Hand-over note: visit to a group of farm and plant repair shops

They drill, counterbore and tap heavy brackets and housings that are awkward to move. They want a compact, hand-fed radial drilling machine: the work stays clamped and the tool goes to it. With our other dealers I expect 200 a year.

**The work**
- Spindle nose to table: anywhere from 200 to 550 mm.
- Holes anywhere in a ring 320 mm wide round the column. The arm must go right round, either way, as often as they like, because some jobs stand beside the machine.
- 110 mm of feed in one pass.
- 1300 N of drilling thrust for no more than 150 N on the hand.
- Slowest speed 350 rpm or less, with 28 N m at the spindle. Fastest at least 2000 rpm.

**Safety**
- The arm must stay at its height when the operator lets go.
- The spindle must lose its power when the guard at the tool is opened, or any cover that he opens in daily use. It must not restart by itself after a power cut.

**Their shop**
- Tools have Morse 3 shanks. Clamps suit 16 mm T-slots.
- Supply is 400 V three-phase, fused at 10 A.
- The foot gets 900 x 600 mm of concrete floor that can be drilled. A mezzanine limits the height to 1.7 m in any position.
- The hoist lifts 300 kg.
- Cutting fluid is brushed on. From work on the table it must not reach the floor. Chips and iron dust are everywhere.

**Us**
- Factory cost: 3,000 euros at most.
- We are a machine-tool builder with our own foundry. Our gear hobber feeds only along the work's axis, and only the portal mill takes long work.

## Design

**What the drill does to the machine**

The brief asks for 1300 N of thrust and 28 N m. I size the feed for 1500 N, and the spindle for 2100 N and 36 N m, because drills snatch. The thrust pushes the head up at the end of the arm, so the column bends. Strength is no issue: 2100 N at 613 mm is 1290 N m, and a 115 mm tube with a 95 mm bore has a section modulus of 79,800 mm³, so it sees 16 MPa, where C45 yields above 300. Stiffness decides. With the arm at the top, 492 mm of column stands free, and 1300 N lifts the nose about 0.25 mm from column bending alone. A solid 80 mm bar would be half as heavy again and move 2.3 times as much. The tube also gives the supply cable a way up.

**An arm that never has to unwind**

A cable loop and a stop would be cheap, but would end the swing after about one turn. So the supply rises inside the column to a four-pole slip ring under the cap, and the cap turns with the arm.

The lift must go round too. I estimate 2400 N of weight and sleeve drag. A crank working straight on a rack pinion of 14 mm radius would need 2400 N x 14 mm / 175 mm = 192 N, and the arm would fall on release. A lifting screw would stand outside the sleeve and need a bearing of its own on collar and cap. I choose a rack in a tunnel of the sleeve, tenoned into a collar below and the cap above. Both turn on the column, and the collar runs on a bronze ring at about 0.7 MPa.

A one-start worm drives a 22-tooth bronze wheel and a 14-tooth pinion, which gives 4 mm a crank turn. The worm's lead angle is 5.0 degrees, so its thread alone holds while friction stays above about 0.08; the plain bronze washer that takes its thrust brings this down to about 0.04. Two levers clamp the split sleeve for drilling. The wheel's teeth wrap the worm. Cutting that throat on a hobber needs radial feed, which ours lacks, so these teeth are cut on the five-axis mill.

**Arm and head**

The arm is one GJL-300 casting: sleeve, gear box and box beam. A welded arm would need sleeve, gear box and ways as separate blocks, machined before and after welding, and we have a foundry. The beam is 187 mm high at the root and 102 mm at the tip, since bending falls that way. Four windows in its back hold the cores and let the sand out.

The head slides 380 mm on a 55 degree dovetail with an adjustable gib. Felt wipes the sleeve's ends and the gib's ends. The handwheel's shaft runs through the hollow feed shaft, so both controls share one axis.

**Speeds without a gearbox**

28 N m at 300 rpm is 880 W, so a 1.1 kW motor serves. A six-pole one gives 11.5 N m at 910 rpm. An inverter on one fixed belt ratio fails: 28 N m needs about 2.55:1, and 2000 rpm would then ask 5100 rpm of the motor. A gear head costs more than two pulleys. Five belt steps give 299 to 2455 rpm, and 11.5 x 0.95 x 210/69 = 33 N m on the lowest. The pitch diameters keep the belt length between 872 and 874 mm, so one belt fits every step. The motor swings on a plate to slacken it.

Stepped pulleys need the motor beside the spindle, not above it. Standing 205 mm behind, it tops out at 1521 mm without its brake, under the mezzanine, and the two lie on opposite sides of the arm.

**The feed under the hand**

The quill is 75 mm in diameter with 130 mm of stroke. Its 15-tooth pinion has a radius of 11.25 mm. At 1300 N that is 14.6 N m, and the return spring adds up to 2.9 N m. The knobs sit 162 mm from the axis, so the hand gives 108 N before friction. A 20-tooth pinion would take 138 N and leave too little for friction. The spring, wound 3.5 turns at rest, beats the 1.25 N m of quill, spindle and a 3 kg tool.

**Making 200 a year**

Base, pedestal, arm, head and belt housing are sand-cast iron; dies would not pay at this number. They need draft, rounded inside corners, and stock on every machined face. Pulleys and belt doors are cast aluminium, to save mass. Shafts are turned, with running seats ground. Flat plates, felt and rubber are cut by laser. The lift rack is too long for the ordinary mill, so its tenons go to the portal. Motor, bearings, belt, spring, slip ring, switches, lamp, clamp levers and handwheel are bought.

**Putting it together**

The base gets its inlet and cable first, then pedestal, table strip and column. The arm, with its lift gear, rack and collar, is lowered over the column and capped. Quill, feed and traverse go into the head on the bench, and the head slides on from the arm's tip. Belt housing, motor, belt, guard and wiring follow.

**Against the brief**

- Nose to table: met, 163 to 634 mm with the quill up, for 200 to 550.
- Ring round the column: met, 368 mm wide for 320. Swing: met, endless.
- Feed: met, 130 mm for 110.
- Hand force: 108 N before friction; to be tested against 150 N.
- Speeds: met, 299 to 2455 rpm for 350 and 2000. Torque: the motor gives 33 N m on the lowest step, for 28; the belt's grip on the 69 mm pulley is to be worked out from its rating, then tested.
- Tapping: a switch reverses the motor to back the tap out; how far the spindle runs on first must be worked out with the brake.
- Arm holds: by the worm's angle; to be tested under vibration, with the sleeve levers slack. Oil can bring friction down to 0.08, where a worm on a needle thrust bearing would start to slip, so a plain bronze washer takes the thrust: it rubs at a radius of 14 mm, beside the thread's 11.5 mm, so the arm holds down to about 0.04, but the crank turns harder.
- Power cut-off: met. Guard and right belt door each open a switch in the starter's coil circuit, and the starter stays out after a power cut. The left door and the cap over the spindle's tail are screwed service covers without a switch. By itself the cap would come off by hand, so the head of an M5 screw stands in one of its six notches, and only a key bares the turning spline.
- Morse 3, 16 mm T-slots, 400 V at 10 A: met; the machine draws about 3 A.
- Foot: met, 791 x 502 mm with the inlet, on 900 x 600. Height: 1521 mm without the brake, which may add 179 mm at most; to be checked once it is chosen.
- Mass: met without the brake, about 265 kg for a hoist of 300; the brake's few kilos have still to be added. The one M12 eye bolt is rated for 340 kg straight up.
- Fluid: a gutter runs round three sides of the table and drains at the rear. The column side has none, and the bare table would let the fluid past there, so a rubber strip 6 mm high, glued across the table ahead of the pedestal, turns it into the side gutters. This is to be tested.
- Chips and iron dust: not shown. The spindle's lower bearing lies between two seals, but the upper one is open to the quill's drift windows and needs a seal below it. The sleeve's felts are open where the lift rack passes, and the quill has no wiper at the head's bore. Both places need one.
- Cost: not costed; the sum, brake included, must be held against the 3,000 euros before release. Belt steps, hand lift and our own castings serve it.

Some weak spots stay open. The spindle runs on after a stop, so a quick stop is missed. The motor must get a spring-applied brake with a hand release; its torque, wiring and stopping time are to be worked out, and it adds cost and height. With the quill home, the lower feed lever blocks the guard until it is given a quarter turn; the levers' angle on the hub or the guard's hinge must change. Tensioning the belt for full torque on the lowest step takes up to about 230 N at its handle, so the 26 mm tension rod must grow. The bronze wheel works at an estimated 450 to 500 MPa of contact pressure, still to be tested for wear. The base must be anchored, or the machine tips with the arm swung aside; the pull on its four floor bolts is still to be calculated.

The model that follows doesn't have the brake yet. I won't release it without one, since it guards hands.

design.py (build123d, millimetres) builds the pieces and their assembly, and ends with product, the parts list, where each made piece names the folder of its shop programs. Its other words: bodies: what moves as one, the first standing still; joins: how the copies of a body hold; joints: a tree, each at 0 in the pose drawn; stops: copies that meet at the end of a range; couples: gears, screws, belts and cables; followers: pushed along until they touch; springs: their two ends; order: each copy with the way it comes from, and how far; show: about six seconds of the product at work; stands: false if it is held, hung or bolted down; mounted: what a wall, door or bench holds; pushed: stays until it is moved on; carries: the load of its use; yearly: how many are made in a year; spec: the ratings, loads, sizes and flows of such a product; drives: what moves each axis; tools: tool points with their payload; harnesses: wires and cables with their ends, holds and runs, cut to length. Part 1 of 7:

FILE: design.py
"""Compact radial drilling machine: five-step belt drive, Morse 3 spindle, hand feed, lift, swing and traverse."""

from functools import cache
from math import acos, asin, atan2, cos, degrees, hypot, pi, radians, sin, sqrt, tan

from build123d import *


X, Y, Z = Vector(1, 0, 0), Vector(0, 1, 0), Vector(0, 0, 1)
CUT = Mode.SUBTRACT
PLAY = 0.05  # running fits, off the shaft
GRIP, PIN_GRIP = 0.03, 0.008  # press fits, on the shaft; m6 on a hardened pin
JOURNAL_PLAY = 0.01  # h6, under needle rollers
SEAT, CUP_SEAT = 0.007, 0.016  # bearing seats m5 and N7, and P7 for the cups of tapered bearings; on the radius
ROOT_R = 0.8  # at the shoulders of hardened pieces
BREAK, CAST_BEVEL = 0.5, 1.5  # on edges that a hand meets: between cut faces, and where a cut face runs out in a cast one
COARSE = {3: 0.5, 4: 0.7, 5: 0.8, 6: 1, 8: 1.25, 10: 1.5, 12: 1.75}
CLEAR = {3: 3.4, 4: 4.5, 5: 5.5, 6: 6.6, 8: 9, 10: 11, 12: 13.5}  # ISO 273, medium
COUNTERBORE = {4: 8, 5: 10, 6: 11}
WASHER_T = {4: 0.5, 6: 1.6, 8: 2, 10: 2, 12: 2.5}
TAP_DEPTH = {3: 7, 4: 9, 5: 13, 6: 14, 8: 17}  # blind threads
RELIEF = {1.25: (2.5, 0.9), 1.5: (3, 1.1), 1.75: (3.5, 1.2)}  # width and depth of a thread's relief, by its pitch
KEY_W, KEY_H, KEYWAY_DEPTH, HUB_KEYWAY_DEPTH = 8, 7, 4, 3.3  # DIN 6885
MODULE, PRESSURE_ANGLE, BACKLASH = 2, 20, 0.15  # gears and racks
DRAFT, POCKET_DRAFT, CAST_R, BLEND_R = 1.2, 2, 4, 3  # sand castings: degrees outside and in pockets; inside corners, and the feet of ribs and bosses
STOCK, BOSS_STOCK, SPOT_FACE, CORE_PRINT = 3.5, 2.5, 2, 30  # what is machined off a cast face, off a small one and under a screw's head; a core's seat in the sand

# Base: origin on the floor under the column
BASE_X0, BASE_X1, BASE_W, BASE_H = -102, 662, 490, 110  # at the top face
BASE_FLARE, BASE_CORNER = 6, 36
BASE_WALL, BASE_DECK, BASE_RIB = 10.5, 13, 7
BASE_PAD_T, EARTH_SEAT_D, CABLE_BUSH_D, CABLE_BUSH_X = 24, 20, 20, 25  # under the pedestal
BASE_RIBS_X, BASE_RIB_Z = (150, 300, 450), 35
FOOT_H, FOOT_GAP_X, FOOT_GAP_W = 6, (60, 500), 320
TABLE_X1, TABLE_W = 610, 400
TABLE_STRIP_X, TABLE_STRIP_H = (104, 116), 6  # between the pedestal and the T-slots' eyes
GUTTER_X0, GUTTER_W, GUTTER_DEPTH = 40, 32, 30
DRAIN_D, DRAIN_PITCH, DRAIN_L, DRAIN = 10, 1, 28, (125, BASE_W / 2 + BASE_FLARE, BASE_H - GUTTER_DEPTH + 5.5)
SLOT_X0, SLOT_YS, SLOT_EYE_D = 137, (-100, 0, 100), 32
SLOT_EYES = [(SLOT_X0, y, BASE_H) for y in SLOT_YS]
SLOT_THROAT, SLOT_HEAD_W, SLOT_HEAD_H, SLOT_DEPTH = 16, 28, 11, 27  # T-slot 16
POCKET_XS, POCKET_W, POCKET_Z, POCKET_Y = (-12, 572), 104, (22, 70), 195
ANCHOR_Y, ANCHOR_D = 222, 16
ANCHORS = [(x, side * ANCHOR_Y, 0) for x in POCKET_XS for side in (-1, 1)]
INLET_Y, INLET_Z, INLET_SEAT_D, INLET_BORE, INLET_L, GLAND_THREAD = -24, 56, 46, 23, 55, 16
INLET_FLANGE_T, INLET_SCREWS = 3, [(u, v) for u in (-12, 12) for v in (-12, 12)]

# Pedestal and column
COLUMN_D, COLUMN_BORE, COLUMN_GRIP = 115, 95, 0.08  # bore and press fit
FLANGE_D, FLANGE_FLATS, FLANGE_H, FLANGE_FACE_R = 266, 200, 26, 101
FLANGE_BOLT_R, FLANGE_BOLT_ANGLES = 115, (45, 90, 135, 225, 270, 315)
PEDESTAL_D, PEDESTAL_TOP_D, PEDESTAL_H, PEDESTAL_SEAT = 184, 150, 176, 12
PEDESTAL_BELLY_Z, PEDESTAL_BELLY_R = 122, 200
PEDESTAL_WALL, PEDESTAL_HOLLOW_ZS = 16, (45, 62, 130, 151)
PEDESTAL_SCREW_Z, PEDESTAL_SCREW_L, NIPPLE_ANGLE = 160, 25, 40
COLLAR_D, COLLAR_H, THRUST_RING_T = 136, 18, 2
COLLAR_Z = BASE_H + PEDESTAL_H + 1
COLLAR_FLAT_R, COLLAR_FLAT_D, GREASE_GROOVE_W, GREASE_GROOVE_DEPTH = COLLAR_D / 2 - 0.3, 12, 3, 1
RING_SEAT_Z = COLLAR_Z - BASE_H - THRUST_RING_T
PEDESTAL_BORE = [((COLLAR_D - 1) / 2, PEDESTAL_H), ((COLLAR_D - 1) / 2, RING_SEAT_Z), (COLUMN_D / 2 + 0.5, RING_SEAT_Z), (COLUMN_D / 2, RING_SEAT_Z - 1),
                 (COLUMN_D / 2, PEDESTAL_SEAT), (COLUMN_BORE / 2, PEDESTAL_SEAT)]  # (radius, z)
CAP_D, CAP_H, CAP_Z, CAP_RECESS = 132, 33, 994, 18
CAP_SCREW_Z, CAP_SCREW_ANGLES = CAP_RECESS / 2, (70, 190, 310)
COLUMN_Z = BASE_H + PEDESTAL_SEAT
COLUMN_L = CAP_Z + CAP_RECESS - COLUMN_Z
COLUMN_SEAT_L = PEDESTAL_H - PEDESTAL_SEAT - 2
# The arm swings all round: the lift rack takes collar and cap with it, and a slip ring under the cap passes the supply
CAP_SCREW_L, CAP_DOG, CAP_GROOVE_W, CAP_GROOVE_R = 12, (5.5, 4), 6, 53  # the dog points run in the column's groove
CAP_GROOVE_Z = CAP_Z + CAP_SCREW_Z - COLUMN_Z
CAP_NOTCH_PLAY, CAP_NOTCH_R = 0.6, 1.5  # round the rack's top tenon
SLIP_RING_D, SLIP_RING_Z, SLIP_SHAFT_D, SLIP_DRUM_D, SLIP_STUB_L, SLIP_SOCKET_L = 50, (-60, -5), 20, 32, 6.5, 12  # heights from the column's top
TORQUE_PIN_D, TORQUE_PIN_L, TORQUE_FORK_R = 5, 24, 38  # keeps the slip ring's case still

# Lift: a worm turns a throated bronze wheel on the hub of a hardened pinion, which climbs the rack
LIFT_RACK_W, LIFT_RACK_T, LIFT_RACK_Y = 28, 12, 57.6
TENON_W, TENON_PLAY, TENON_T, TOP_TENON_T, TENON_L = 20, 0.4, 5, 4, 12.5
FOOT_TENON_L, COLLAR_SCREW_Z = COLLAR_H + THRUST_RING_T - 0.5, -COLLAR_H / 2  # from the rack's shoulder
LIFT_RACK_L = CAP_Z - COLLAR_Z - COLLAR_H - 0.5
LIFT_TEETH, LIFT_SHIFT, LIFT_HELIX, LIFT_PINION_W = 14, 0.45, 5, 29
WHEEL_TEETH, LIFT_WHEEL_D, LIFT_WHEEL_W, LIFT_HEXAGON, HEXAGON_GRIP = 22, 50, 16, 21, 0.05
LIFT_AXLE_D, LIFT_AXLE_SEAT, LIFT_BUSH_D, LIFT_BUSH_L, LIFT_HUB_D = 12, 30, 14, 20, 24.5
LIFT_HUB_X = (-LIFT_PINION_W / 2 - LIFT_WHEEL_W - 1, LIFT_PINION_W / 2 + 1)
LIFT_PITCH = pi * MODULE / cos(radians(LIFT_HELIX))
LIFT_PINION_R, LIFT_WHEEL_R = (teeth * LIFT_PITCH / (2 * pi) for teeth in (LIFT_TEETH, WHEEL_TEETH))
WORM_D, WORM_L, WORM_SHAFT_D, WORM_SQUARE = 23, 23, 16, 12
WORM_NECK_D, WORM_NECK_R, WORM_COLLAR_D, WORM_COLLAR_T, WORM_BUSH_D = 17, 1, 34, 3, 22
THRUST_WASHER, THRUST_SEAT_D, WORM_BUSH_Z = (20, 35, 4), 35.5, 0.3  # plain bronze, whose friction helps to hold the arm
WORM_X, WORM_Z, WORM_ROOT_R = -(LIFT_PINION_W + LIFT_WHEEL_W) / 2, 138, 0.5
LIFT_WHEEL_Y = LIFT_RACK_Y + LIFT_RACK_T - MODULE * (1 - LIFT_SHIFT) + LIFT_PINION_R
LIFT_WHEEL_Z = WORM_Z - WORM_D / 2 - LIFT_WHEEL_R
LIFT_BOX_W, LIFT_BOX_ROOT, LIFT_BOX_Y, LIFT_BOX_Z, LIFT_BOX_R = 88, 34, 110, (60, 184), 8
LIFT_BOX_X = (WORM_X - LIFT_BOX_W / 2, WORM_X + LIFT_BOX_W / 2)
LIFT_COVER_T, LIFT_BOSS_D, LIFT_BOSS_H = 10, 40, 42
WHEEL_ROOM_X, WHEEL_ROOM_Y, WHEEL_ROOM_Z, WHEEL_ROOM_R = (LIFT_HUB_X[0] - 0.1, LIFT_HUB_X[1] + 0.1), 55, (LIFT_WHEEL_Z - 30, WORM_Z - 4), 6
WORM_ROOM_W, WORM_ROOM_Y, WORM_ROOM_Z = 56, 66, (WORM_Z - 17, LIFT_BOX_Z[1] - 14)
WORM_SHOULDER = LIFT_BOX_Y - LIFT_WHEEL_Y
LIFT_OILER, LIFT_OIL_HOLE_L, OILER_SEAT_D = (WORM_X, LIFT_WHEEL_Y + 6, LIFT_BOX_Z[1] - 2), 15, 10  # over the worm
LIFT_COVER_SCREWS = [(side * (LIFT_BOX_W / 2 - LIFT_BOX_R), z) for side in (-1, 1) for z in (LIFT_BOX_Z[0] + LIFT_BOX_R, LIFT_BOX_Z[1] - LIFT_BOX_R)]
CRANK_R, CRANK_T, CRANK_END_RS, CRANK_ANGLE = 175, 12, (21, 15), 34
CRANK_HUB_L, CRANK_HUB_BORE = 15, WORM_SHAFT_D + 0.1
CRANK_Y = LIFT_BOX_Y + LIFT_BOSS_H + CRANK_HUB_L + 0.3
WORM_SQUARE_Z, WORM_END = CRANK_Y - LIFT_WHEEL_Y, CRANK_Y - LIFT_WHEEL_Y + CRANK_T - 0.5

# Arm: origin on the column's axis, at the sleeve's lower end
ARM_Z = 560
LIFT_FIRST_GAP = (ARM_Z + LIFT_WHEEL_Z - COLLAR_Z - COLLAR_H) % LIFT_PITCH + LIFT_PITCH
LIFT_RACK_GAPS = [LIFT_FIRST_GAP + k * LIFT_PITCH for k in range(int((LIFT_RACK_L - LIFT_FIRST_GAP) / LIFT_PITCH))]
SLEEVE_D, SLEEVE_H, SLEEVE_BLEND_R, TUNNEL_R, TUNNEL_Y = 146, 218, 6, 45, 34
WIPER_D, WIPER_T, WIPER_SEAT, FELT_SQUEEZE = 127, 5, 5.5, 0.9
SLEEVE_LAND, SLEEVE_RELIEF = 64, 2  # the bore bears at both ends, and holds oil between them
RACK_TUNNEL_W, RACK_TUNNEL_Y = LIFT_RACK_W + 0.2, LIFT_RACK_Y + LIFT_RACK_T + 0.4
LUG_X, LUG_W, SLIT_W = -97, 34, 3
CLAMP_X, CLAMP_ZS, CLAMP_ANGLES, CLAMP_STUD = -83, (26, 192), (248, 235), 50
CLAMP_SPACER_D, CLAMP_SPACER_BORE, CLAMP_SPACER_L, CLAMP_SEAT_D = 19, 10.5, 15, 21
CLAMP_THREAD_L, CLAMP_TURNS = CLAMP_STUD - CLAMP_SPACER_L + 2.5, (CLAMP_STUD - CLAMP_SPACER_L - LUG_W / 2) / COARSE[10]  # turns until a lever is out
ARM_L, ARM_FRONT, ARM_TOP = 712, -15, 196
ARM_WALL, ARM_RIB, STOP_BOSS_D, STOP_BOSS_H = 8, 7, 18, 14
ARM_ROOT_X, ARM_ROOT_R, ARM_BACK_ROOT, ARM_BACK_TIP, ARM_EDGE_R, ARM_TIP_R = 100, 70, 97, 38, 9, 14
ARM_HEEL = (20, 50)  # where the beam's back runs into the sleeve
ARM_BELLY = [(ARM_ROOT_X, 9, 60), (225, 43, 200), (655, 56, 40), (ARM_L, 94, 25)]  # the underside's bends: x, z, radius
WINDOW_X0, WINDOW_PITCH, WINDOW_COUNT, WINDOW_W, WINDOW_H, WINDOW_R, WINDOW_Z = 160, 146, 4, 100, 60, 27, 124
WAY_Y, WAY_Z, WAY_H, WAY_LAND, WAY_ANGLE = -35, 163, 102, 2, 55
WAY_X0, UPPER_WAY_X0, WAY_RIB_X0, WAY_RIB_Z = 135, 100, 40, (132, 192)
WAY_DEPTH = ARM_FRONT - WAY_Y
CHANNEL_H, CHANNEL_DEPTH, PACKING_T = 50, 4, 2
ARM_RACK_X0, ARM_RACK_L, ARM_RACK_W, ARM_RACK_H = 286, 424, 13, 20
ARM_RACK_Z = 152  # tips of the teeth, which point down
ARM_RACK_SCREWS, ARM_RACK_SCREW_Z, ARM_RACK_SINK = (14, 146, 278, 410), 12, 6.5
ARM_RACK_DOWELS, RACK_DOWEL_D, RACK_DOWEL_L, RACK_SLOT_L = (40, 384), 6, 24, 7  # the first sits in a hole of the rack, the second in a slot
STOP_XS, STOP_Z, STOP_HEAD_D = (155, 648), 105, 10
RULE_X0, RULE_L, RULE_Z, RULE_H, RULE_T = 140, 550, 84, 12, 1
RULE_STEP, RULE_TICKS, RULE_TICK_W, RULE_MARGIN = 10, (5, 5, 5, 5, 8), 0.3, 1  # the ticks' lengths repeat
EYE, EYE_PAD_W, EYE_BOSS_D, EYE_BOSS_H = (257, 56, ARM_TOP + 3), 34, 28, 24

# Head: origin on the spindle's axis, at the casting's underside
HEAD_X, HEAD_Y, HEAD_Z = 422, -95, 590
HEAD_X_MIN, HEAD_TRAVEL = 226, 380
HEAD_LEFT, HEAD_RIGHT, HEAD_FRONT, HEAD_H, HEAD_CORNER, HEAD_BOSS_H, HEAD_SWELL_R = -80, 124, -60, 252, 8, 4, 54
RIGHT_ROOM, RIGHT_ROOM_Z, RIGHT_BAY = (50, 114, -34, 30), 84, (52, 95, -50)  # cored rooms: x0, x1, y0, y1
LEFT_ROOM, LEFT_ROOM_Z, LOW_ROOM, PASSAGE_W, PASSAGE_Z = (-71, -47, -30, 30), (104, 226), (80, 111, -29, 25), 44, (112, 180)
HEAD_BACK = WAY_Y - HEAD_Y
HEAD_WAY_Z = ARM_Z + WAY_Z - HEAD_Z
HOOK_DEPTH, GIB_T, GIB_SCREW_XS, GIB_SCREW_L, GIB_SCREW_WALL = 35, 9, (-62, 18, 98), 30, 22
GIB_GAP = 0.5  # over the gib, for setting it
GIB_X = (HEAD_LEFT + WIPER_T, HEAD_RIGHT - WIPER_T)
LIP_X1, LIP_Y, LIP_Z = STOP_XS[1] - STOP_HEAD_D / 2 - HEAD_X_MIN - HEAD_TRAVEL, HEAD_BACK + WAY_DEPTH - 1.5, ARM_Z + STOP_Z - HEAD_Z
LIP_FOOT, LIP_CHIN, LIP_NOTCH = LIP_Z - 22, LIP_Z - 11, 8
LIP_NOTCH_X, HOOK_Y, SLIDE_Y = STOP_XS[0] + STOP_HEAD_D / 2 - HEAD_X_MIN, HEAD_BACK + HOOK_DEPTH, HEAD_BACK - PLAY
GIB_DIMPLE_D, GIB_DIMPLE_DEPTH, OILER_XS, OILER_D, OIL_HOLE_D, OIL_GROOVE = 6.2, 2, (-12, 64), 6, 3, (60, 5, 0.6)
HEAD_LOCK_X, HEAD_LOCK_Y, HEAD_LOCK_STUD, HEAD_LOCK_ANGLE, LOCK_PAD_D = -35, 99, 16, 190, 8.3
HEAD_LOCK_BACK = 186.4  # from tight until the lever lies on the arm
CHART_X, CHART_Z, CHART_W, CHART_H, CHART_T = 21, 188, 138, 74, 1
NAME_X, NAME_Z, NAME_W, NAME_H, NAME_T = -18, 119, 92, 38, 2

# Quill and spindle, heights from the head's underside
QUILL_D, QUILL_TOP, QUILL_BORE, STROKE = 75, 222, 54, 130
NOSE_D, NOSE_Z, NOSE_THREAD, FINE_PITCH = 92, -49, 76, 1.5
BUFFER_D, BUFFER_T = 88, 2
NOSE_TOP = -HEAD_BOSS_H - BUFFER_T
NOSE_CAP_L, SEAL_D, SEAL_W, SPANNER_HOLE, SPANNER_XS = 10, 52, 7, 5, (-32, 32)
LOWER_BEARING, LOWER_BEARING_Z = (35, 72, 18.25), -38  # 30207
UPPER_BEARING, TAB_WASHER_T = (30, 62, 17.25), 1.25  # 30206
CHIP_SEAL, CHIP_SEAL_Z = (35 - PLAY, 55, 8), 3  # between the drift windows and the lower bearing
CHIP_SEAL_TOP = CHIP_SEAL_Z + CHIP_SEAL[2]
SEAL_LAND_TOP = CHIP_SEAL_TOP + 2
SPINDLE_NOSE_D, SPINDLE_Z, SPINDLE_THREAD_TOP, SPINDLE_TOP = 40, -62, QUILL_TOP + 11, 478
MORSE_D, MORSE_TAPER, MORSE_DEPTH = 23.825, 0.0502, 84  # Morse 3
DRIFT_Z, DRIFT_ANGLE, DRIFT_SLOT, DRIFT_WINDOW = 34, 54, (37, 8.2), (43, 10)  # length and width, in spindle and quill
SPLINE_COUNT, SPLINE_ROOT, SPLINE_D, SPLINE_W, SPLINE_Z = 6, 21, 25, 5, 238  # ISO 14, 6 x 21 x 25
SPLINE_NECK_D, SPLINE_UNDERCUT, SPLINE_R, SPLINE_HUB_L, UPPER_SEAT_Z = 19.5, 0.6, 0.5, 64, QUILL_TOP - 21
TAB_SLOT, TAB_SLOT_FLOOR = (18, 5), (UPPER_BEARING[0] / 2 - 2.2, 0, SPINDLE_THREAD_TOP - 5)
QUILL_KEY_Z, QUILL_KEY_D, QUILL_KEY_L, QUILL_KEY_BITE, QUILL_KEY_SINK = 16, 7, 30, 4, 20
QUILL_KEYWAY, QUILL_KEYWAY_FLOOR = (STROKE + QUILL_KEY_D + 2, QUILL_KEY_D + PLAY), (QUILL_KEY_BITE + 0.5 - QUILL_D / 2, 0, QUILL_KEY_Z + STROKE / 2 - 1)
QUILL_LOCK_X, QUILL_LOCK_Z, COTTER_D, COTTER_OUT, LOCK_STUD_Y, QUILL_LOCK_ANGLE = -43, 48, 20, 8, 15, 292
COTTER_HEAD_D, COTTER_BORE, COTTER_Z = 26, 8.5, (5, COTTER_OUT - HEAD_FRONT)
LOCK_STUD_L, LOCK_STUD_OUT = 110, 12
QUILL_LOCK_TURN, QUILL_LOCK_BACK = 54, 50.2  # from slack to tight, and back until the lever lies against the feed hub

# Feed and traverse: the handwheel's shaft runs through the hollow feed shaft
FEED_X, FEED_Z, FEED_ANGLE = 47, 46, -7
FEED_MODULE, FEED_TEETH, FEED_SHIFT, FEED_PINION_W, FEED_PINION_ROOM = 1.5, 15, 0.4, 32, 29
FEED_SHAFT_D, FEED_NECK_D, FEED_COLLAR_D, FEED_COLLAR_Z, FEED_BORE, END_PLAY = 25, 19.5, 36, (37, 40), 46, 0.2
FRONT_NEEDLES, REAR_NEEDLES, PINION_NEEDLES = (FEED_SHAFT_D, 32, 20), (18, 24, 12), (20, 26, 10)  # HK 2520, HK 1812 and HK 2010
FRONT_NEEDLES_Z, REAR_NEEDLES_Y = -19, FEED_PINION_W / 2 + 1  # in the spring cup, and in the head
FEED_R, FEED_PITCH = FEED_MODULE * FEED_TEETH / 2, pi * FEED_MODULE
FEED_NIPPLE, FEED_GREASE_HOLE_L = (FEED_X + 14, 0, 1.5 - HEAD_BOSS_H), 46
QUILL_PITCH_X = FEED_X - FEED_R - FEED_SHIFT * FEED_MODULE
QUILL_GAPS = [FEED_Z - FEED_R * radians(FEED_ANGLE) + (k + 0.5) * FEED_PITCH for k in range(-3, int(STROKE / FEED_PITCH) + 4)]
QUILL_RACK_Z = (QUILL_GAPS[0] - FEED_PITCH / 2, QUILL_GAPS[-1] + FEED_PITCH / 2)
CUP_D, CUP_BORE, CUP_H, CUP_FLOOR, CUP_NECK_D, CUP_SPANNER_Z, CUP_SPANNER_ANGLES = 82, 76, 23, 7, 66, 14, (90, 210, 330)
CUP_LOCK_Z, CUP_LOCK_ANGLES, CUP_LOCK_D, CUP_LOCK_DEPTH, CUP_SCREW_L = -10, range(30, 360, 60), 5.6, 3, 25
CUP_TAIL, CUP_WALL_CUT = HEAD_FRONT + FEED_COLLAR_Z[1] + END_PLAY, (CUP_D - CUP_BORE) / 2 + 0.5
SPRING_Z, HOOK_SLOT_Z, CUP_SLOT_L = CUP_FLOOR + 0.5 - HEAD_FRONT, CUP_FLOOR - 1 - HEAD_FRONT, CUP_H - CUP_FLOOR + 0.5
# Return spring: 2200 of strip lie slack on the cup's wall in 10.5 turns. It is drawn wound, at 14; the stroke takes it to 15.8, and it is solid at 17.3
SPRING_W, SPRING_T, SPRING_HALF_TURNS, HOOK_SLOT_W, HOOK_SLOT_DEPTH = 15, 0.9, 28, 2.5, 3.5
HUB_D, HUB_L = 62, 71
HUB_FLANGE_D, HUB_FLANGE_Z, HUB_KEY_L, HUB_KEY_Z, HUB_SCREW_L = 67, (2.5, 5), 28, 22, 12
HUB_Y = HEAD_FRONT - CUP_H - 0.5
FEED_SHAFT_Z = (-REAR_NEEDLES_Y - REAR_NEEDLES[2] - END_PLAY, HUB_L - HUB_Y)
DIAL_D, DIAL_FRONT_D, DIAL_L, DIAL_RIM_L, DIAL_WEB, DIAL_STEP, DIAL_SCREW_R, DIAL_SCREW_ANGLES = 100, 87, 35, 13, 7, 2, 37.5, (58, 238)
TICK_ANGLES = [90 - FEED_ANGLE - degrees(k * DIAL_STEP / FEED_R) for k in range(int(2 * pi * FEED_R / DIAL_STEP))]
DIAL_SCREW_SINK, TICK_L, TICK_R, TICK_DEPTH = 4, 8, 0.5, 0.2
DIAL_BORE, DIAL_RECESS_D, DIAL_CLAMP_D, DIAL_NIP = CUP_D + 2, 96, CUP_D + 1.5, 0.2
# Depth stop: the dial's pin picks up the stop ring's tab and takes it round to the head's pin, so the dial has nearly two turns
STOP_RING_D, STOP_RING_T, STOP_TAB_W, DEPTH_PIN_D, DEPTH_PIN_L, HEAD_PIN_R, DIAL_PIN_R = 76, 4, 10, 4, 12, 41, 45.5
HEAD_PIN_LEAD, DIAL_PIN_LEAD = (degrees(asin((STOP_TAB_W + DEPTH_PIN_D) / 2 / r)) for r in (HEAD_PIN_R, DIAL_PIN_R))  # from the tab's middle, when they touch
FEED_TURN = degrees(STROKE / FEED_R)
DIAL_PIN_ANGLE = -HEAD_PIN_LEAD - DIAL_PIN_LEAD - FEED_TURN  # set for the whole stroke
STOP_TAB_ANGLE = DIAL_PIN_ANGLE + 360 - DIAL_PIN_LEAD
POINTER_W, POINTER_H, POINTER_T, POINTER_REACH, POINTER_SCREW_XS = 18, 8, 1, 8, (-4, 4)
POINTER_Z = FEED_Z + DIAL_D / 2 + POINTER_REACH + 0.5
LEVER_SEAT, LEVER_RAKE, LEVER_D, LEVER_START, LEVER_L, LEVER_STUDS = 21, 30, 14, 31, 136, (13, 16)
FEED_SHAFT_BORE, TRAVERSE_BUSH_D, TRAVERSE_BUSH_L = 12.5, 14, 15
TRAVERSE_SHAFT_D, PINION_TEETH, IDLER_TEETH, PINION_SHIFT, GEAR_W, GEAR_Y = 12, 12, 39, 0.4, 10, 59
IDLER_R = MODULE * IDLER_TEETH / 2
IDLER_Z = ARM_Z + ARM_RACK_Z + MODULE * (1 + PINION_SHIFT) - IDLER_R - HEAD_Z
IDLER_ANGLE = degrees(asin((IDLER_Z - FEED_Z) / (MODULE * (PINION_TEETH + IDLER_TEETH) / 2)))
IDLER_X = FEED_X + (IDLER_Z - FEED_Z) / tan(radians(IDLER_ANGLE))
PINION_ANGLE = IDLER_ANGLE + ((IDLER_ANGLE + 90) * IDLER_TEETH + 180) / PINION_TEETH - 360
GEAR_POCKET_Y = GEAR_Y - GEAR_W - 1
PINION_NEEDLES_Y = GEAR_POCKET_Y - PINION_NEEDLES[2]
IDLER_BEARING, IDLER_LIP_D, IDLER_LIP_T = (12, 28, 8), 25, 1.5  # 6001
STUD_COLLAR_D, STUD_SHOULDER, STUD_L = 16, GEAR_Y - GEAR_POCKET_Y, 26
PINION_BORE, PINION_L, PINION_PIN_D, PINION_PIN_Z, PINION_PIN_L = 10, 29.5, 4, 25, 18
DRIVER_SLOT_W, DRIVER_SLOT_DEPTH = 2, 1.8
HANDWHEEL_D, HANDWHEEL_RIM_W, HANDWHEEL_HUB_L, HANDWHEEL_DISH, HANDWHEEL_BORE = 140, 9, 24, 45, 10
HANDWHEEL_Y = HUB_Y - HUB_L - 0.3
HANDWHEEL_SEAT, HANDWHEEL_KEY = GEAR_Y - HANDWHEEL_Y, (16, 3, 1.8)  # along the shaft; length, width and depth of the keyway
HANDWHEEL_THREAD = (HANDWHEEL_SEAT + HANDWHEEL_HUB_L - 1, HANDWHEEL_SEAT + HANDWHEEL_HUB_L + 13)

# Belt drive, heights from the head's underside
MOTOR_Y = 205
DRIVE_BEARING, DRIVE_BEARING_ZS = (40, 68, 15), (252, 295)  # 6008
CARRIER_FLANGE_D, CARRIER_FLANGE_T, CARRIER_SCREW_R, CARRIER_SCREW_ANGLES = 114, 10, 49, (60, 180, 300)
CARRIER_D, CARRIER_Z = 82, (-5, DRIVE_BEARING_ZS[1] + DRIVE_BEARING[2] - HEAD_H)
STEP_Z, STEP_PITCH, BELT_STEP = 295, 13, 2  # the belt passes between every rim and the hood, and with the quill down under its roof
SPINDLE_STEPS = (210, 187, 152, 112, 76)  # pitch diameters for an XPZ 875 belt
MOTOR_STEPS = (69, 103, 143, 179, 205)  # 300, 500, 855, 1455 and 2455 rpm from 910
GROOVE_W, GROOVE_RISE, GROOVE_DEPTH = 8.5, 2, 11  # V pulley SPZ
PULLEY_H = len(SPINDLE_STEPS) * STEP_PITCH
PULLEY_SEAT_Z, PULLEY_NUT_Z, SLEEVE_KEY_Z, PULLEY_KEY_L = DRIVE_BEARING_ZS[1] + DRIVE_BEARING[2], STEP_Z + PULLEY_H, 335, 36
DRIVE_SLEEVE_L, SLEEVE_THREAD_L, SLEEVE_BORE, SHOULDER_D, SHOULDER_T = PULLEY_NUT_Z + 10 - DRIVE_BEARING_ZS[0], 12, 26, 48, 6
SPACER_L, SPACER_BORE = DRIVE_BEARING_ZS[1] - DRIVE_BEARING_ZS[0] - DRIVE_BEARING[2], DRIVE_BEARING[0] + 0.2
MOTOR_HUB_D, MOTOR_KEY_L, END_WASHER = 50, 90, (10.5, 40, 6)
BAND_R, BAND_TOP, BAND_SLOPE, HOOD_R, HOOD_TOP, HOOD_SEAM = 135, 297, 8, 128, 386, 274
KEEL_R, KEEL_Y, KEEL_TOP = 85, 160, 352  # the cone under the motor
HOOD_WALL, HOOD_ROOF, TRAY_FLOOR, DOOR_T, DOOR_GAP = 9, 8, 10, 4, 0.8  # walls
HOOD_CROWN, TRAY_HOLE_D, HOOD_SCREW_SINK, HOOD_BOSS_H = 2.5, CARRIER_FLANGE_D + 5, 7, 14
TRAY_SCREWS = [(-66, -42), (-66, 42), (108, -46), (108, 46)]
HOOD_SCREWS, HOOD_BOSS_D = [(-87, 138), (87, 138), (-50, 214), (50, 214), (-118, 30), (-78, -94), (78, -94)], 24
RIGHT_DOOR = [(-88, HOOD_SEAM - 6), (145, HOOD_SEAM - 6), (212, 340), (212, 371), (144, 371), (144, 381), (-88, 381)]
LEFT_DOOR = [(-36, 309), (170, 322), (170, 381), (-36, 381)]
DOOR_SCREWS = {1: [(-78, 328), (62, 374), (198, 359)], -1: [(-24, 345), (45, 374), (160, 360)]}  # side: (y, z)
DOOR_WINDOWS = {1: [(-62, HEAD_H + 5), (122, HEAD_H + 5), (122, 292, 3), (150, 292, 8), (188, 333, 8), (188, 350, 8), (172, 366, 8), (-62, 366, 8)],
                -1: [(-12, 328, 8), (148, 328, 8), (148, 366, 8), (-12, 366, 8)]}  # the belt is shifted through the right one
DOOR_BOSS_D, DOOR_THREAD_L, RETAINER, RETAINER_SEAT = 14, 9, (4, 8, 0.8), (9, 1)  # a washer keeps each screw in its door
DOOR_SWITCH, DOOR_SWITCH_T, DOOR_SWITCH_BOSS, DOOR_SWITCH_SINK = (58, 88, 54, 124), 17, (73, 80), 5  # x0, x1, y0, y1
DOOR_SWITCH_SCREWS = [(DOOR_SWITCH_BOSS[0] + x, DOOR_SWITCH_BOSS[1]) for x in (-7, 7)]
DOOR_LEAD, DOOR_LEAD_D = (66, 118, HEAD_H - 2), 10
TONGUE_X, TONGUE_Y, TONGUE_Z, TONGUE_W, TONGUE_T, DOOR_LUG_X, DOOR_LUG_W = 72, 63, 281.5, 10, 2, 100, 26
TONGUE_SCREWS = [(DOOR_LUG_X + 6, TONGUE_Y + y) for y in (-7, 7)]
SEAT_TOP, SEAT_BORE = 407, 212
SPINDLE_CAP_D, SPINDLE_CAP_TOP_D, SPINDLE_CAP_H, SPINDLE_CAP_Z = 62, 43, 105, HOOD_TOP + HOOD_CROWN
SPINDLE_CAP_THREAD, SPINDLE_CAP_STUB, SPINDLE_CAP_WALL = 52, 9, 4
SPINDLE_CAP_SCREW_R, SPINDLE_CAP_NOTCHES = 33, range(30, 360, 60)  # the screw's head stands in one of the notches, and locks the cap
SPINDLE_CAP_SCREW = (0, -SPINDLE_CAP_SCREW_R, SPINDLE_CAP_Z - 0.5)
PLATE_R, PLATE_T = 126, 14
PLATE_PIVOT_X, PLATE_BOLT, PLATE_SLACK, PLATE_TAKE_UP = -116, (136, -18), 7.5, 4  # from the motor's axis; degrees
EAR_X0, EAR_X, EAR_Y, EAR_Z = 100, 155, (-56, 26), 377
PLATE_HANDLE_ANGLE, TENSION_ROD_D, TENSION_ROD_L, TENSION_STUDS = 15, 10, 26, (12, 14)
PIVOT_D, PIVOT_HEAD_D, PIVOT_Z = 10, 18, (-14, PLATE_T + 5)
PIVOT_THREAD_L, TENSION_THREAD_L = 2 - PIVOT_Z[0], TENSION_STUDS[0] + 2
MOTOR_Z = SEAT_TOP + PLATE_T
MOTOR_FLANGE_D, MOTOR_FLANGE_T, MOTOR_SPIGOT_D, MOTOR_BOLT_R = 200, 10, 130, 82.5  # IEC 90 B5
MOTOR_SHAFT_D, MOTOR_SHAFT_L, MOTOR_COLLAR_D, MOTOR_THREAD_L = 28, 120, 35, 22  # it reaches through all five steps
MOTOR_BOLT_ANGLES, REGISTER_D = (45, 135, 225, 315), MOTOR_SPIGOT_D + 0.04  # G7
MOTOR_D, MOTOR_H, MOTOR_FINS = 193, 294, 36
RATING_PLATE_ANGLE, RATING_PLATE_Z, RATING_PLATE_T = 19, (226, 265), 0.5
TERMINAL_BOX_X, TERMINAL_BOX_W, TERMINAL_BOX_Z, TERMINAL_SEAM_X, TERMINAL_SCREW_Z = (100, 148), 74, (88, 176), (105, 141), 98
TERMINAL_BOX_WALL, TERMINAL_X, TERMINAL_ZS, TERMINAL_PITCH, TERMINAL_SUNK = 2.5, 116, (146, 160), 16, 6
TERMINAL_STUDS = [(TERMINAL_X, k * TERMINAL_PITCH, z) for z in TERMINAL_ZS for k in (-1, 0, 1)]
MOTOR_WATTS, MOTOR_RPM = 1100, 910

# Switch box, lamp and guard, in the head's frame
BOX_X, BOX_Y, BOX_Z = 216, 10, 227  # middle of its back
BOX_W, BOX_H, BOX_DEPTH, BOX_LID, BOX_WALL = 120, 86, 60, 6, 3
BOX_BOLTS, BRACKET_GAP = [(-24, 204), (-4, 204), (-4, 240)], 1.5  # (y, z); to the belt housing
BOX_TOP_SCREW = (-22, 250)  # (y, z); into the bracket
BRACKET_BOLT, BRACKET_BOLT_SINK = (-41, 204), 17  # (y, z); through metal alone, so it also earths the head
LID_SCREWS = [(x * (BOX_W / 2 - 7), y * (BOX_H / 2 - 7)) for x in (-1, 1) for y in (-1, 1)]
REVERSER_X, LEGEND_T, LID_SCREW_SINK = -41, 4, 3
STARTER_X, STARTER_H, STARTER_EAR_T, STARTER_SCREW_YS = 17, 16, 13, (-35, 35)
FLAP_W, FLAP_H, FLAP_DEPTH, FLAP_WALL, FLAP_OPEN = 66, 54, 22, 2, 90
FLAP_HINGE, KNUCKLE_R, KNUCKLE_W = (37, 0, 24), 4, 32
MUSHROOM_X, MUSHROOM_STEM_D, BUTTON_STROKE = -4, 10, 3
BUTTON_XS, BUTTON_W, BUTTON_H, BUTTON_Z = {"off": -10, "start": 15}, 20, 28, (10, 22)
BOX_GLANDS = {"mains": (16, (36, 20, 0), -Z), "motor": (16, (36, -6, 0), -Z), "guard": (12, (4, 14, 0), -Z),
              "lamp": (12, (-38, -BOX_H / 2, 14), -Y), "door": (12, (4, -12, 0), -Z)}  # thread, seat, way out
EARTH_Y, EARTH_Z, EARTH_STUD_L = -34, 249, 10
CABLE_D = {"mains": 10, "motor": 10, "guard": 5.6, "lamp": 5.6, "door": 5.6}
TRAY_CLIPS = [(-70, 94, 0), (70, 94, 0), (62, 160, 90), (-35, 68, 0), (106, 68, 0)]  # x, y, heading
SIDE_CLIP_Y, SIDE_CLIP_ZS, CLIP_REACH, CLIP_T = 42, (50, 170), 12, 3
LAMP_Y, LAMP_Z, LAMP_BASE_L, LAMP_NECK_D = 5, 50, 84, 20
LAMP_SCREWS, LAMP_LEAD, LAMP_SOCKET = [(u, v) for u in (-26, 26) for v in (-26, 26)], (0, 47, 17), (30, 0, 14)
LAMP_REAR, LAMP_AIM, LAMP_SIDE = (309, -120, 31), (-72, 53, -41), (66, 54, 42)
LAMP_NECK = [(290, 8, 51), (357, -2, 71), (406, -40, 88), (392, -80, 72)]
GUARD_X, GUARD_Y, GUARD_OPEN = -109, -57, 100
GUARD_ROD, GUARD_ROD_Z, SHIELD_RISE = 14, (-204, 206), 23.7
GUARD_PIVOT_D, GUARD_BARREL_D, GUARD_BARREL_Z, GUARD_FLANGE_H = 26, 34, (9, 71), 12
GUARD_STOP_Z, GUARD_DETENT_Z, GUARD_CAM_Z = 20, 36, 54
GUARD_TRACK_R, GUARD_PIN_D, GUARD_PIN_X = 10.9, 4, (-5, 27)  # floor of the pivot's groove, across which the stop pin lies
GUARD_GROOVE_W, GUARD_GROOVE_ENDS = 4.2, (91, 89 + GUARD_OPEN)  # the angles of its two flats
ROD_HOLE, ROD_SCREW_L, ROD_SCREW_Z = GUARD_ROD + 0.3, 10, GUARD_BARREL_Z[1] + GUARD_FLANGE_H / 2
ROD_PIN_D, ROD_PIN_L, ROD_PIN_Z = 3, 20, GUARD_ROD_Z[1] - 6
DETENT_D, DETENT_BALL_D, DETENT_R, DETENT_L, DETENT_ANGLE = 10, 6, 14.6, 19, 37
DETENT_SEAT_D, DETENT_SEAT_R = 13, 31  # the spot face that its drill starts on
PLUNGER_R, PLUNGER_NOTCH_R = 10.5, 9.4  # the tip of the interlock, and of the notch that it rests in
GUARD_NOTCHES = [(PLUNGER_NOTCH_R, 90, GUARD_CAM_Z), *[(DETENT_R - DETENT_BALL_D / sqrt(2), DETENT_ANGLE + a, GUARD_DETENT_Z) for a in (0, GUARD_OPEN)]]  # radius, angle, z
GUARD_PLATE_X, GUARD_PLATE_W, GUARD_LUG_Y, GUARD_LUG_TOP = -100, 50, 20, 97
GUARD_SCREWS, GUARD_SCREW_SINK, INTERLOCK_SCREWS = [(-22, 18), (-22, 88)], 7, [(-30, 44), (-16, 44)]
INTERLOCK_T, INTERLOCK_GLAND, PLUNGER_HOLE_D = 17, (-29, 34, 69), 5.2
SHIELD_Z, SHIELD_T, SHIELD_HALF_W, SHIELD_SCREW_ZS = (-216, -37), 3, 92, (-170, -81)
SHIELD_TAB_Y = GUARD_Y - (GUARD_ROD + SHIELD_T) / 2
SHIELD_LINE = [(GUARD_X - GUARD_ROD / 2, SHIELD_TAB_Y), (-SHIELD_HALF_W - 6, SHIELD_TAB_Y), (0, -140), (SHIELD_HALF_W, -70), (SHIELD_HALF_W, 8)]
SHIELD_BENDS = (10, 140, 10)  # radii on the middle of the sheet

ARM = Pos(0, 0, ARM_Z)
HEAD = Pos(HEAD_X, HEAD_Y, HEAD_Z)


# ---------------------------------------------------------------- sketches and features

def polar(r, angle, *z):
    return (r * cos(radians(angle)), r * sin(radians(angle)), *z)


def facing(at, way, turn=0):
    """A place whose z points along way; its x is the nearest to +x (+y for a way along x), turned about way."""
    way = Vector(way).normalized()
    lead = Y if abs(way.X) > 0.999 else X
    return Location(Plane(at, lead - way * lead.dot(way), way)) * Rot(0, 0, turn)


def outline(points, plane=Plane.XY):
    """A closed outline through (u, v) or (u, v, corner radius)."""
    with BuildSketch() as sketch:
        with BuildLine():
            Polyline(*[p[:2] for p in points], close=True)
        make_face()
        for u, v, radius in (p for p in points if len(p) > 2):
            fillet(sketch.vertices().sort_by_distance((u, v, 0))[0], radius)
    return plane * sketch.sketch


def oblong(u0, u1, v0, v1, radius=0):
    return [(u, v, radius) if radius else (u, v) for u, v in ((u0, v0), (u1, v0), (u1, v1), (u0, v1))]


def prism(points, axis, start, end, mode=Mode.ADD):
    """Extrudes an outline along x (drawn in y, z), y (in x, z) or z (in x, y)."""
    plane, way = {"x": (Plane.YZ.offset(start), X), "y": (Plane.XZ.offset(-start), Y), "z": (Plane.XY.offset(start), Z)}[axis]
    extrude(outline(points, plane), end - start, dir=way, mode=mode)


def drafted(points, axis, start, end, radius=0, draft=DRAFT):
    """A prism that narrows from start to end, where its edges are rounded."""
    u, v, w = {"x": (Y, Z, X), "y": (X, Z, Y), "z": (X, Y, Z)}[axis]
    plane = Plane(w * start, u, w * (end - start))
    points = [(p[0], plane.y_dir.dot(v) * p[1], *p[2:]) for p in points]
    clockwise = sum(a[0] * b[1] - a[1] * b[0] for a, b in zip(points, points[1:] + points[:1])) < 0
    with BuildPart(mode=Mode.PRIVATE) as block:
        extrude(outline(points[::-1] if clockwise else points), abs(end - start), taper=draft)
        if radius:
            fillet(block.faces().sort_by(Axis.Z)[-1].edges(), radius)
    return plane * block.part


def turned(profile, mode=Mode.ADD):
    """Revolves (radius, z) or (radius, z, corner radius) about z."""
    revolve(outline(profile, Plane.XZ), Axis.Z, mode=mode)


def faced(z0, z1):
    """Takes off what lies below z0 and above z1."""
    split(bisect_by=Plane.XY.offset(z0), keep=Keep.TOP)
    split(bisect_by=Plane.XY.offset(z1), keep=Keep.BOTTOM)


def corners(part, inside=False):
    """The edges where two faces of the part meet in an outside corner, or in an inside one."""
    normals, found = {}, []
    for face in part.faces():
        for edge in face.edges():
            normal = face.normal_at(edge @ 0.5)
            other = normals.setdefault(edge, normal)
            if normal.get_angle(other) > 20 and (normal.cross(edge % 0.5).dot(other) > 0) == inside:
                found.append(edge)
    return found


def cove(u, v, way_u, way_v):
    """The section of a pattern maker's fillet, for an inside corner at u, v that opens these ways."""
    leg = CAST_R
    return [(u + way_u * a, v + way_v * b, *radius) for a, b, *radius in ((-1, -1), (leg, -1), (leg, -0.2), (-0.2, -0.2, BLEND_R), (-0.2, leg), (-1, leg))]


def bevel(u, v, way_u, way_v, size=BREAK):
    """The section that breaks an outside corner at u, v, which points these ways."""
    return [(u + way_u * a, v + way_v * b) for a, b in ((-size - 1, 1), (1, 1), (1, -size - 1))]


def rounds(d, places, way, length, mode=Mode.ADD):
    with Locations(*[facing(at, way) for at in places]):
        Cylinder(d / 2, length, align=(Align.CENTER, Align.CENTER, Align.MIN), mode=mode)


def drilled(d, places, way, depth):
    rounds(d, places, way, depth, CUT)


def drill_point(d, places, way):
    with Locations(*[facing(at, way) for at in places]):
        Cone(d / 2, 0, 0.3 * d, align=(Align.CENTER, Align.CENTER, Align.MIN), mode=CUT)


def tapped(d, places, way, depth):
    """A blind thread, with its core drilled three pitches deeper."""
    drilled(d, places, way, depth)
    drilled(round(d - COARSE[d], 1), places, way, depth + 3 * COARSE[d])


def stud_end(d, shoulder, tip, pitch=None):
    """A threaded end as (radius, z), from its shoulder through the relief and over the chamfer to the axis."""
    (width, depth), way, r = RELIEF[pitch or COARSE[d]], 1 if tip > shoulder else -1, d / 2
    return [(r - depth, shoulder), (r - depth, shoulder + way * width), (r, shoulder + way * width), (r, tip - way * depth), (r - depth, tip), (0, tip)]


def counterbored(d, places, way, depth, sink):
    """Clearance and seat for an ISO 4762 screw."""
    drilled(CLEAR[d], places, way, depth)
    drilled(COUNTERBORE[d], places, way, sink)


def countersunk(d, places, way, depth):
    """Clearance and seat for an ISO 10642 screw."""
    drilled(CLEAR[d], places, way, depth)
    with Locations(*[facing(at, way) for at in places]):
        Cone(1.12 * d, d / 2, 0.62 * d, align=(Align.CENTER, Align.CENTER, Align.MIN), mode=CUT)


def slot(length, width, at, way, along, depth, mode=CUT):
    """A round-ended slot or key, from at along way."""
    with BuildSketch(Plane(at, along, way)) as sketch:
        SlotOverall(length, width)
    extrude(sketch.sketch, depth, dir=way, mode=mode)


def shaft_keyway(d, z, length):
    slot(length, KEY_W, (d / 2 - KEYWAY_DEPTH, 0, z), X, Z, KEYWAY_DEPTH + 1)


def hub_keyway(d, z0, z1):
    prism(oblong(0, d / 2 + HUB_KEYWAY_DEPTH, -KEY_W / 2, KEY_W / 2), "z", z0, z1, CUT)


def hexagon(flats, z0, z1, mode=Mode.ADD):
    prism([polar(flats / sqrt(3), 60 * k) for k in range(6)], "z", z0, z1, mode)


def gear_outline(teeth, shift=0, helix=0, module=MODULE):
    """Involute teeth, one of them centred on +x."""
    pitch_r = module * teeth / 2 / cos(radians(helix))
    pressure = atan2(tan(radians(PRESSURE_ANGLE)), cos(radians(helix)))
    base_r, tip_r, root_r = pitch_r * cos(pressure), pitch_r + module * (1 + shift), pitch_r - module * (1.25 - shift)
    half = pi / 2 / teeth + (shift * module * tan(pressure) - BACKLASH / 2) / pitch_r + tan(pressure) - pressure
    start_r = max(base_r, root_r)
    radii = [start_r + (tip_r - start_r) * (k / 4) ** 1.5 for k in range(5)]
    flank = [(r, degrees(half - tan(acos(base_r / r)) + acos(base_r / r))) for r in radii]
    step, foot = 360 / teeth, flank[0][1]
    with BuildLine() as tooth:
        for side in (-1, 1):
            Spline(*[polar(r, side * a) for r, a in flank])
            if root_r < start_r:
                Line(polar(root_r, side * foot), polar(start_r, side * foot))
        ThreePointArc(*[polar(tip_r, side * flank[-1][1]) for side in (-1, 0, 1)])
        ThreePointArc(*[polar(root_r, a) for a in (foot, step / 2, step - foot)])
    return Face(Wire([edge.rotate(Axis.Z, k * step) for k in range(teeth) for edge in tooth.edges()]))


def hobbed(teeth, shift, z0, z1, module=MODULE):
    """Cuts the teeth into a turned blank."""
    with BuildSketch(Plane.XY.offset(z0)) as gaps:
        Circle(module * teeth)
        add(gear_outline(teeth, shift, module=module), mode=CUT)
    extrude(gaps.sketch, z1 - z0, dir=Z, mode=CUT)


def tooth_gap(middle, module=MODULE):
    """One gap of a rack, as (along the rack, above the pitch line)."""
    half, lean = pi * module / 4, tan(radians(PRESSURE_ANGLE))
    root, top = -1.25 * module, 1.25 * module
    return [(middle + side * (half + h * lean), h) for side, h in ((-1, root), (1, root), (1, top), (-1, top))]


def spline_corners(play=0, undercut=0):
    """The corners of the splines, one of which is centred on +x; shaft and hub are centred by the flanks."""
    half = (SPLINE_W - play) / 2
    root, tip = sqrt(((SPLINE_ROOT - undercut) / 2) ** 2 - half ** 2), SPLINE_D / 2 + 0.2
    return [tuple(Vector(x, y).rotate(Axis.Z, k * 360 / SPLINE_COUNT))[:2] for k in range(SPLINE_COUNT) for x, y in ((root, -half), (tip, -half), (tip, half), (root, half))]


def way_flank(depth):
    """Half the dovetail's height, so far behind its face."""
    return WAY_H / 2 - (depth - WAY_LAND) / tan(radians(WAY_ANGLE))


GIB_NORMAL = Vector(0, cos(radians(WAY_ANGLE)), sin(radians(WAY_ANGLE)))
GIB_BACK = Vector(0, HEAD_BACK + WAY_DEPTH / 2, HEAD_WAY_Z + way_flank(WAY_DEPTH / 2) + GIB_T)

GIB_SPOTS = [GIB_BACK + X * x for x in GIB_SCREW_XS]
LOCK_PAD_Z = (-5, HEAD_LOCK_Y - HEAD_LOCK_STUD - GIB_BACK.Y)
OILER_SPOTS = [GIB_BACK + X * x for x in OILER_XS]
GIB_W, GIB_THICK, GIB_SKEW = (WAY_DEPTH - 2) / GIB_NORMAL.Z, GIB_T * GIB_NORMAL.Z, GIB_T * GIB_NORMAL.Y  # its section, square to its faces


# ---------------------------------------------------------------- base and column

def base_plan(z):
    out = BASE_FLARE * (1 - z / BASE_H)
    return oblong(BASE_X0 - out, BASE_X1 + out, -BASE_W / 2 - out, BASE_W / 2 + out, BASE_CORNER + out)


def both_sides(half):
    """An outline from its half on +v."""
    return half + [(u, -v, *radius) for u, v, *radius in half[::-1]]


def tee_slot(y):
    neck, head, floor = SLOT_THROAT / 2, SLOT_HEAD_W / 2, BASE_H - SLOT_DEPTH
    half = [(neck + BREAK + 1, BASE_H + 1), (neck, BASE_H - BREAK), (neck, floor + SLOT_HEAD_H), (head, floor + SLOT_HEAD_H), (head, floor)]
    return [(y + u, z) for u, z in half] + [(y - u, z) for u, z in half[::-1]]


def base_core():
    """The hollow underside: cells between the ribs, and coffers that rise between gutter and T-slots. Its four wings leave the feet."""
    lean, rib, rib_y = tan(radians(POCKET_DRAFT)), BASE_RIB / 2, SLOT_YS[-1]
    ceiling, beam = BASE_H - GUTTER_DEPTH - BASE_RIB, SLOT_HEAD_W / 2 + BASE_RIB
    pocket = lambda plan, z0, z1, side=1: drafted([(u, side * v, r) for u, v, r in plan], "z", z0, z1, CAST_R, POCKET_DRAFT)

    def walls(z):
        """The end and side walls, and those of the anchor boxes, at this height."""
        inset = (z + STOCK) * lean
        wall, box = BASE_WALL - BASE_FLARE + inset, POCKET_W / 2 + BASE_RIB + inset
        return BASE_X0 + wall, BASE_X1 - wall, BASE_W / 2 - wall, POCKET_XS[0] + box, POCKET_XS[1] - box, POCKET_Y - BASE_RIB - inset

    with BuildPart() as core:
        for (u0, u1), axis in ((FOOT_GAP_X, "y"), ((-FOOT_GAP_W / 2, FOOT_GAP_W / 2), "x")):
            prism([(u0 - 6, -STOCK), (u1 + 6, -STOCK), (u1, FOOT_H, CAST_R), (u0, FOOT_H, CAST_R)], axis, -BASE_W, 2 * BASE_W)
        reach = BASE_FLARE + 2 * CORE_PRINT
        add(drafted(oblong(BASE_X0 - reach, BASE_X1 + reach, -BASE_W / 2 - reach, BASE_W / 2 + reach), "z", -STOCK, BASE_RIB_Z, draft=POCKET_DRAFT), mode=Mode.INTERSECT)
        x0, x1, y, box_x0, box_x1, box_y = walls(-STOCK)
        skirt = both_sides([(x0, box_y, 12), (box_x0, box_y, 6), (box_x0, y, 12), (box_x1, y, 12), (box_x1, box_y, 6), (x1, box_y, 12)])
        pockets = [drafted(skirt, "z", -STOCK, BASE_RIB_Z, draft=POCKET_DRAFT)]
        x0, x1, y, box_x0, box_x1, box_y = walls(BASE_RIB_Z)
        corner, foot = 12 - (BASE_RIB_Z + STOCK) * lean, ceiling - 2 * CAST_R
        inset = (foot - BASE_RIB_Z) * lean
        for a, b in zip([x0, *[x + rib for x in BASE_RIBS_X]], [*[x - rib for x in BASE_RIBS_X], x1]):
            near = [(a, box_y, corner), (box_x0, box_y, 18 - corner), (box_x0, y, corner)] if a == x0 else [(a, y, corner)]
            far = [(box_x1, y, corner), (box_x1, box_y, 18 - corner), (b, box_y, corner)] if b == x1 else [(b, y, corner)]
            pockets += [pocket([(a, rib_y + rib, corner), *near, *far, (b, rib_y + rib, corner)], BASE_RIB_Z, ceiling, side) for side in (-1, 1)]
            pockets += [pocket(oblong(a, b, rib - rib_y, rib_y - rib, corner), BASE_RIB_Z, ceiling)]
            strips = [(FLANGE_D / 2, box_y - inset)] if a == x0 else [(beam, rib_y - beam), (rib_y + beam, box_y - inset)]
            pockets += [pocket(oblong(a + inset, min(b - inset, TABLE_X1 - BASE_RIB), *strip, 14), foot, BASE_H - BASE_DECK, side) for strip in strips for side in (-1, 1)]
        pockets += [pocket(oblong(x0 + inset, SLOT_X0 - SLOT_EYE_D / 2 - BASE_RIB, rib + inset - rib_y, rib_y - rib - inset, 14), foot, BASE_H - BASE_PAD_T)]
        add(pockets)
    return core.part


def base_pattern():
    """The base as it is moulded, with stock on the table and under the feet."""
    outer_y = TABLE_W / 2 + GUTTER_W
    with BuildPart() as pattern:
        loft([outline(base_plan(z), Plane.XY.offset(z)) for z in (-STOCK, BASE_H + STOCK)])
        chamfer(pattern.edges().group_by(Axis.Z)[-1], STOCK + 2.5)
        # coolant gutter
        gutter = both_sides([(TABLE_X1, TABLE_W / 2, 6), (GUTTER_X0, TABLE_W / 2, 15), (GUTTER_X0, outer_y, 15), (TABLE_X1 + GUTTER_W + 4, outer_y, 24)])
        add(drafted(gutter, "z", BASE_H + STOCK, BASE_H - GUTTER_DEPTH, CAST_R, POCKET_DRAFT), mode=CUT)
        chamfer(pattern.faces().sort_by(Axis.Z)[-1].inner_wires()[0].edges(), STOCK + CAST_BEVEL)
    return pattern.part


def anchor_core(x, side):
    with BuildPart() as pocket:
        add(drafted(oblong(x - POCKET_W / 2, x + POCKET_W / 2, *POCKET_Z, 6), "y", side * (BASE_W / 2 + 2 * BASE_FLARE), side * POCKET_Y, CAST_R))
    return pocket.part


def foot_bevels():
    """Along the feet's outer edges, each as (section, axis, start, end)."""
    x0, x1, y = BASE_X0 - BASE_FLARE, BASE_X1 + BASE_FLARE, BASE_W / 2 + BASE_FLARE
    return [*[(bevel(side * y, 0, side, -1, CAST_BEVEL), "x", x0, x1) for side in (-1, 1)],
            *[(bevel(x, 0, side, -1, CAST_BEVEL), "y", -y, y) for x, side in ((x0, -1), (x1, 1))]]
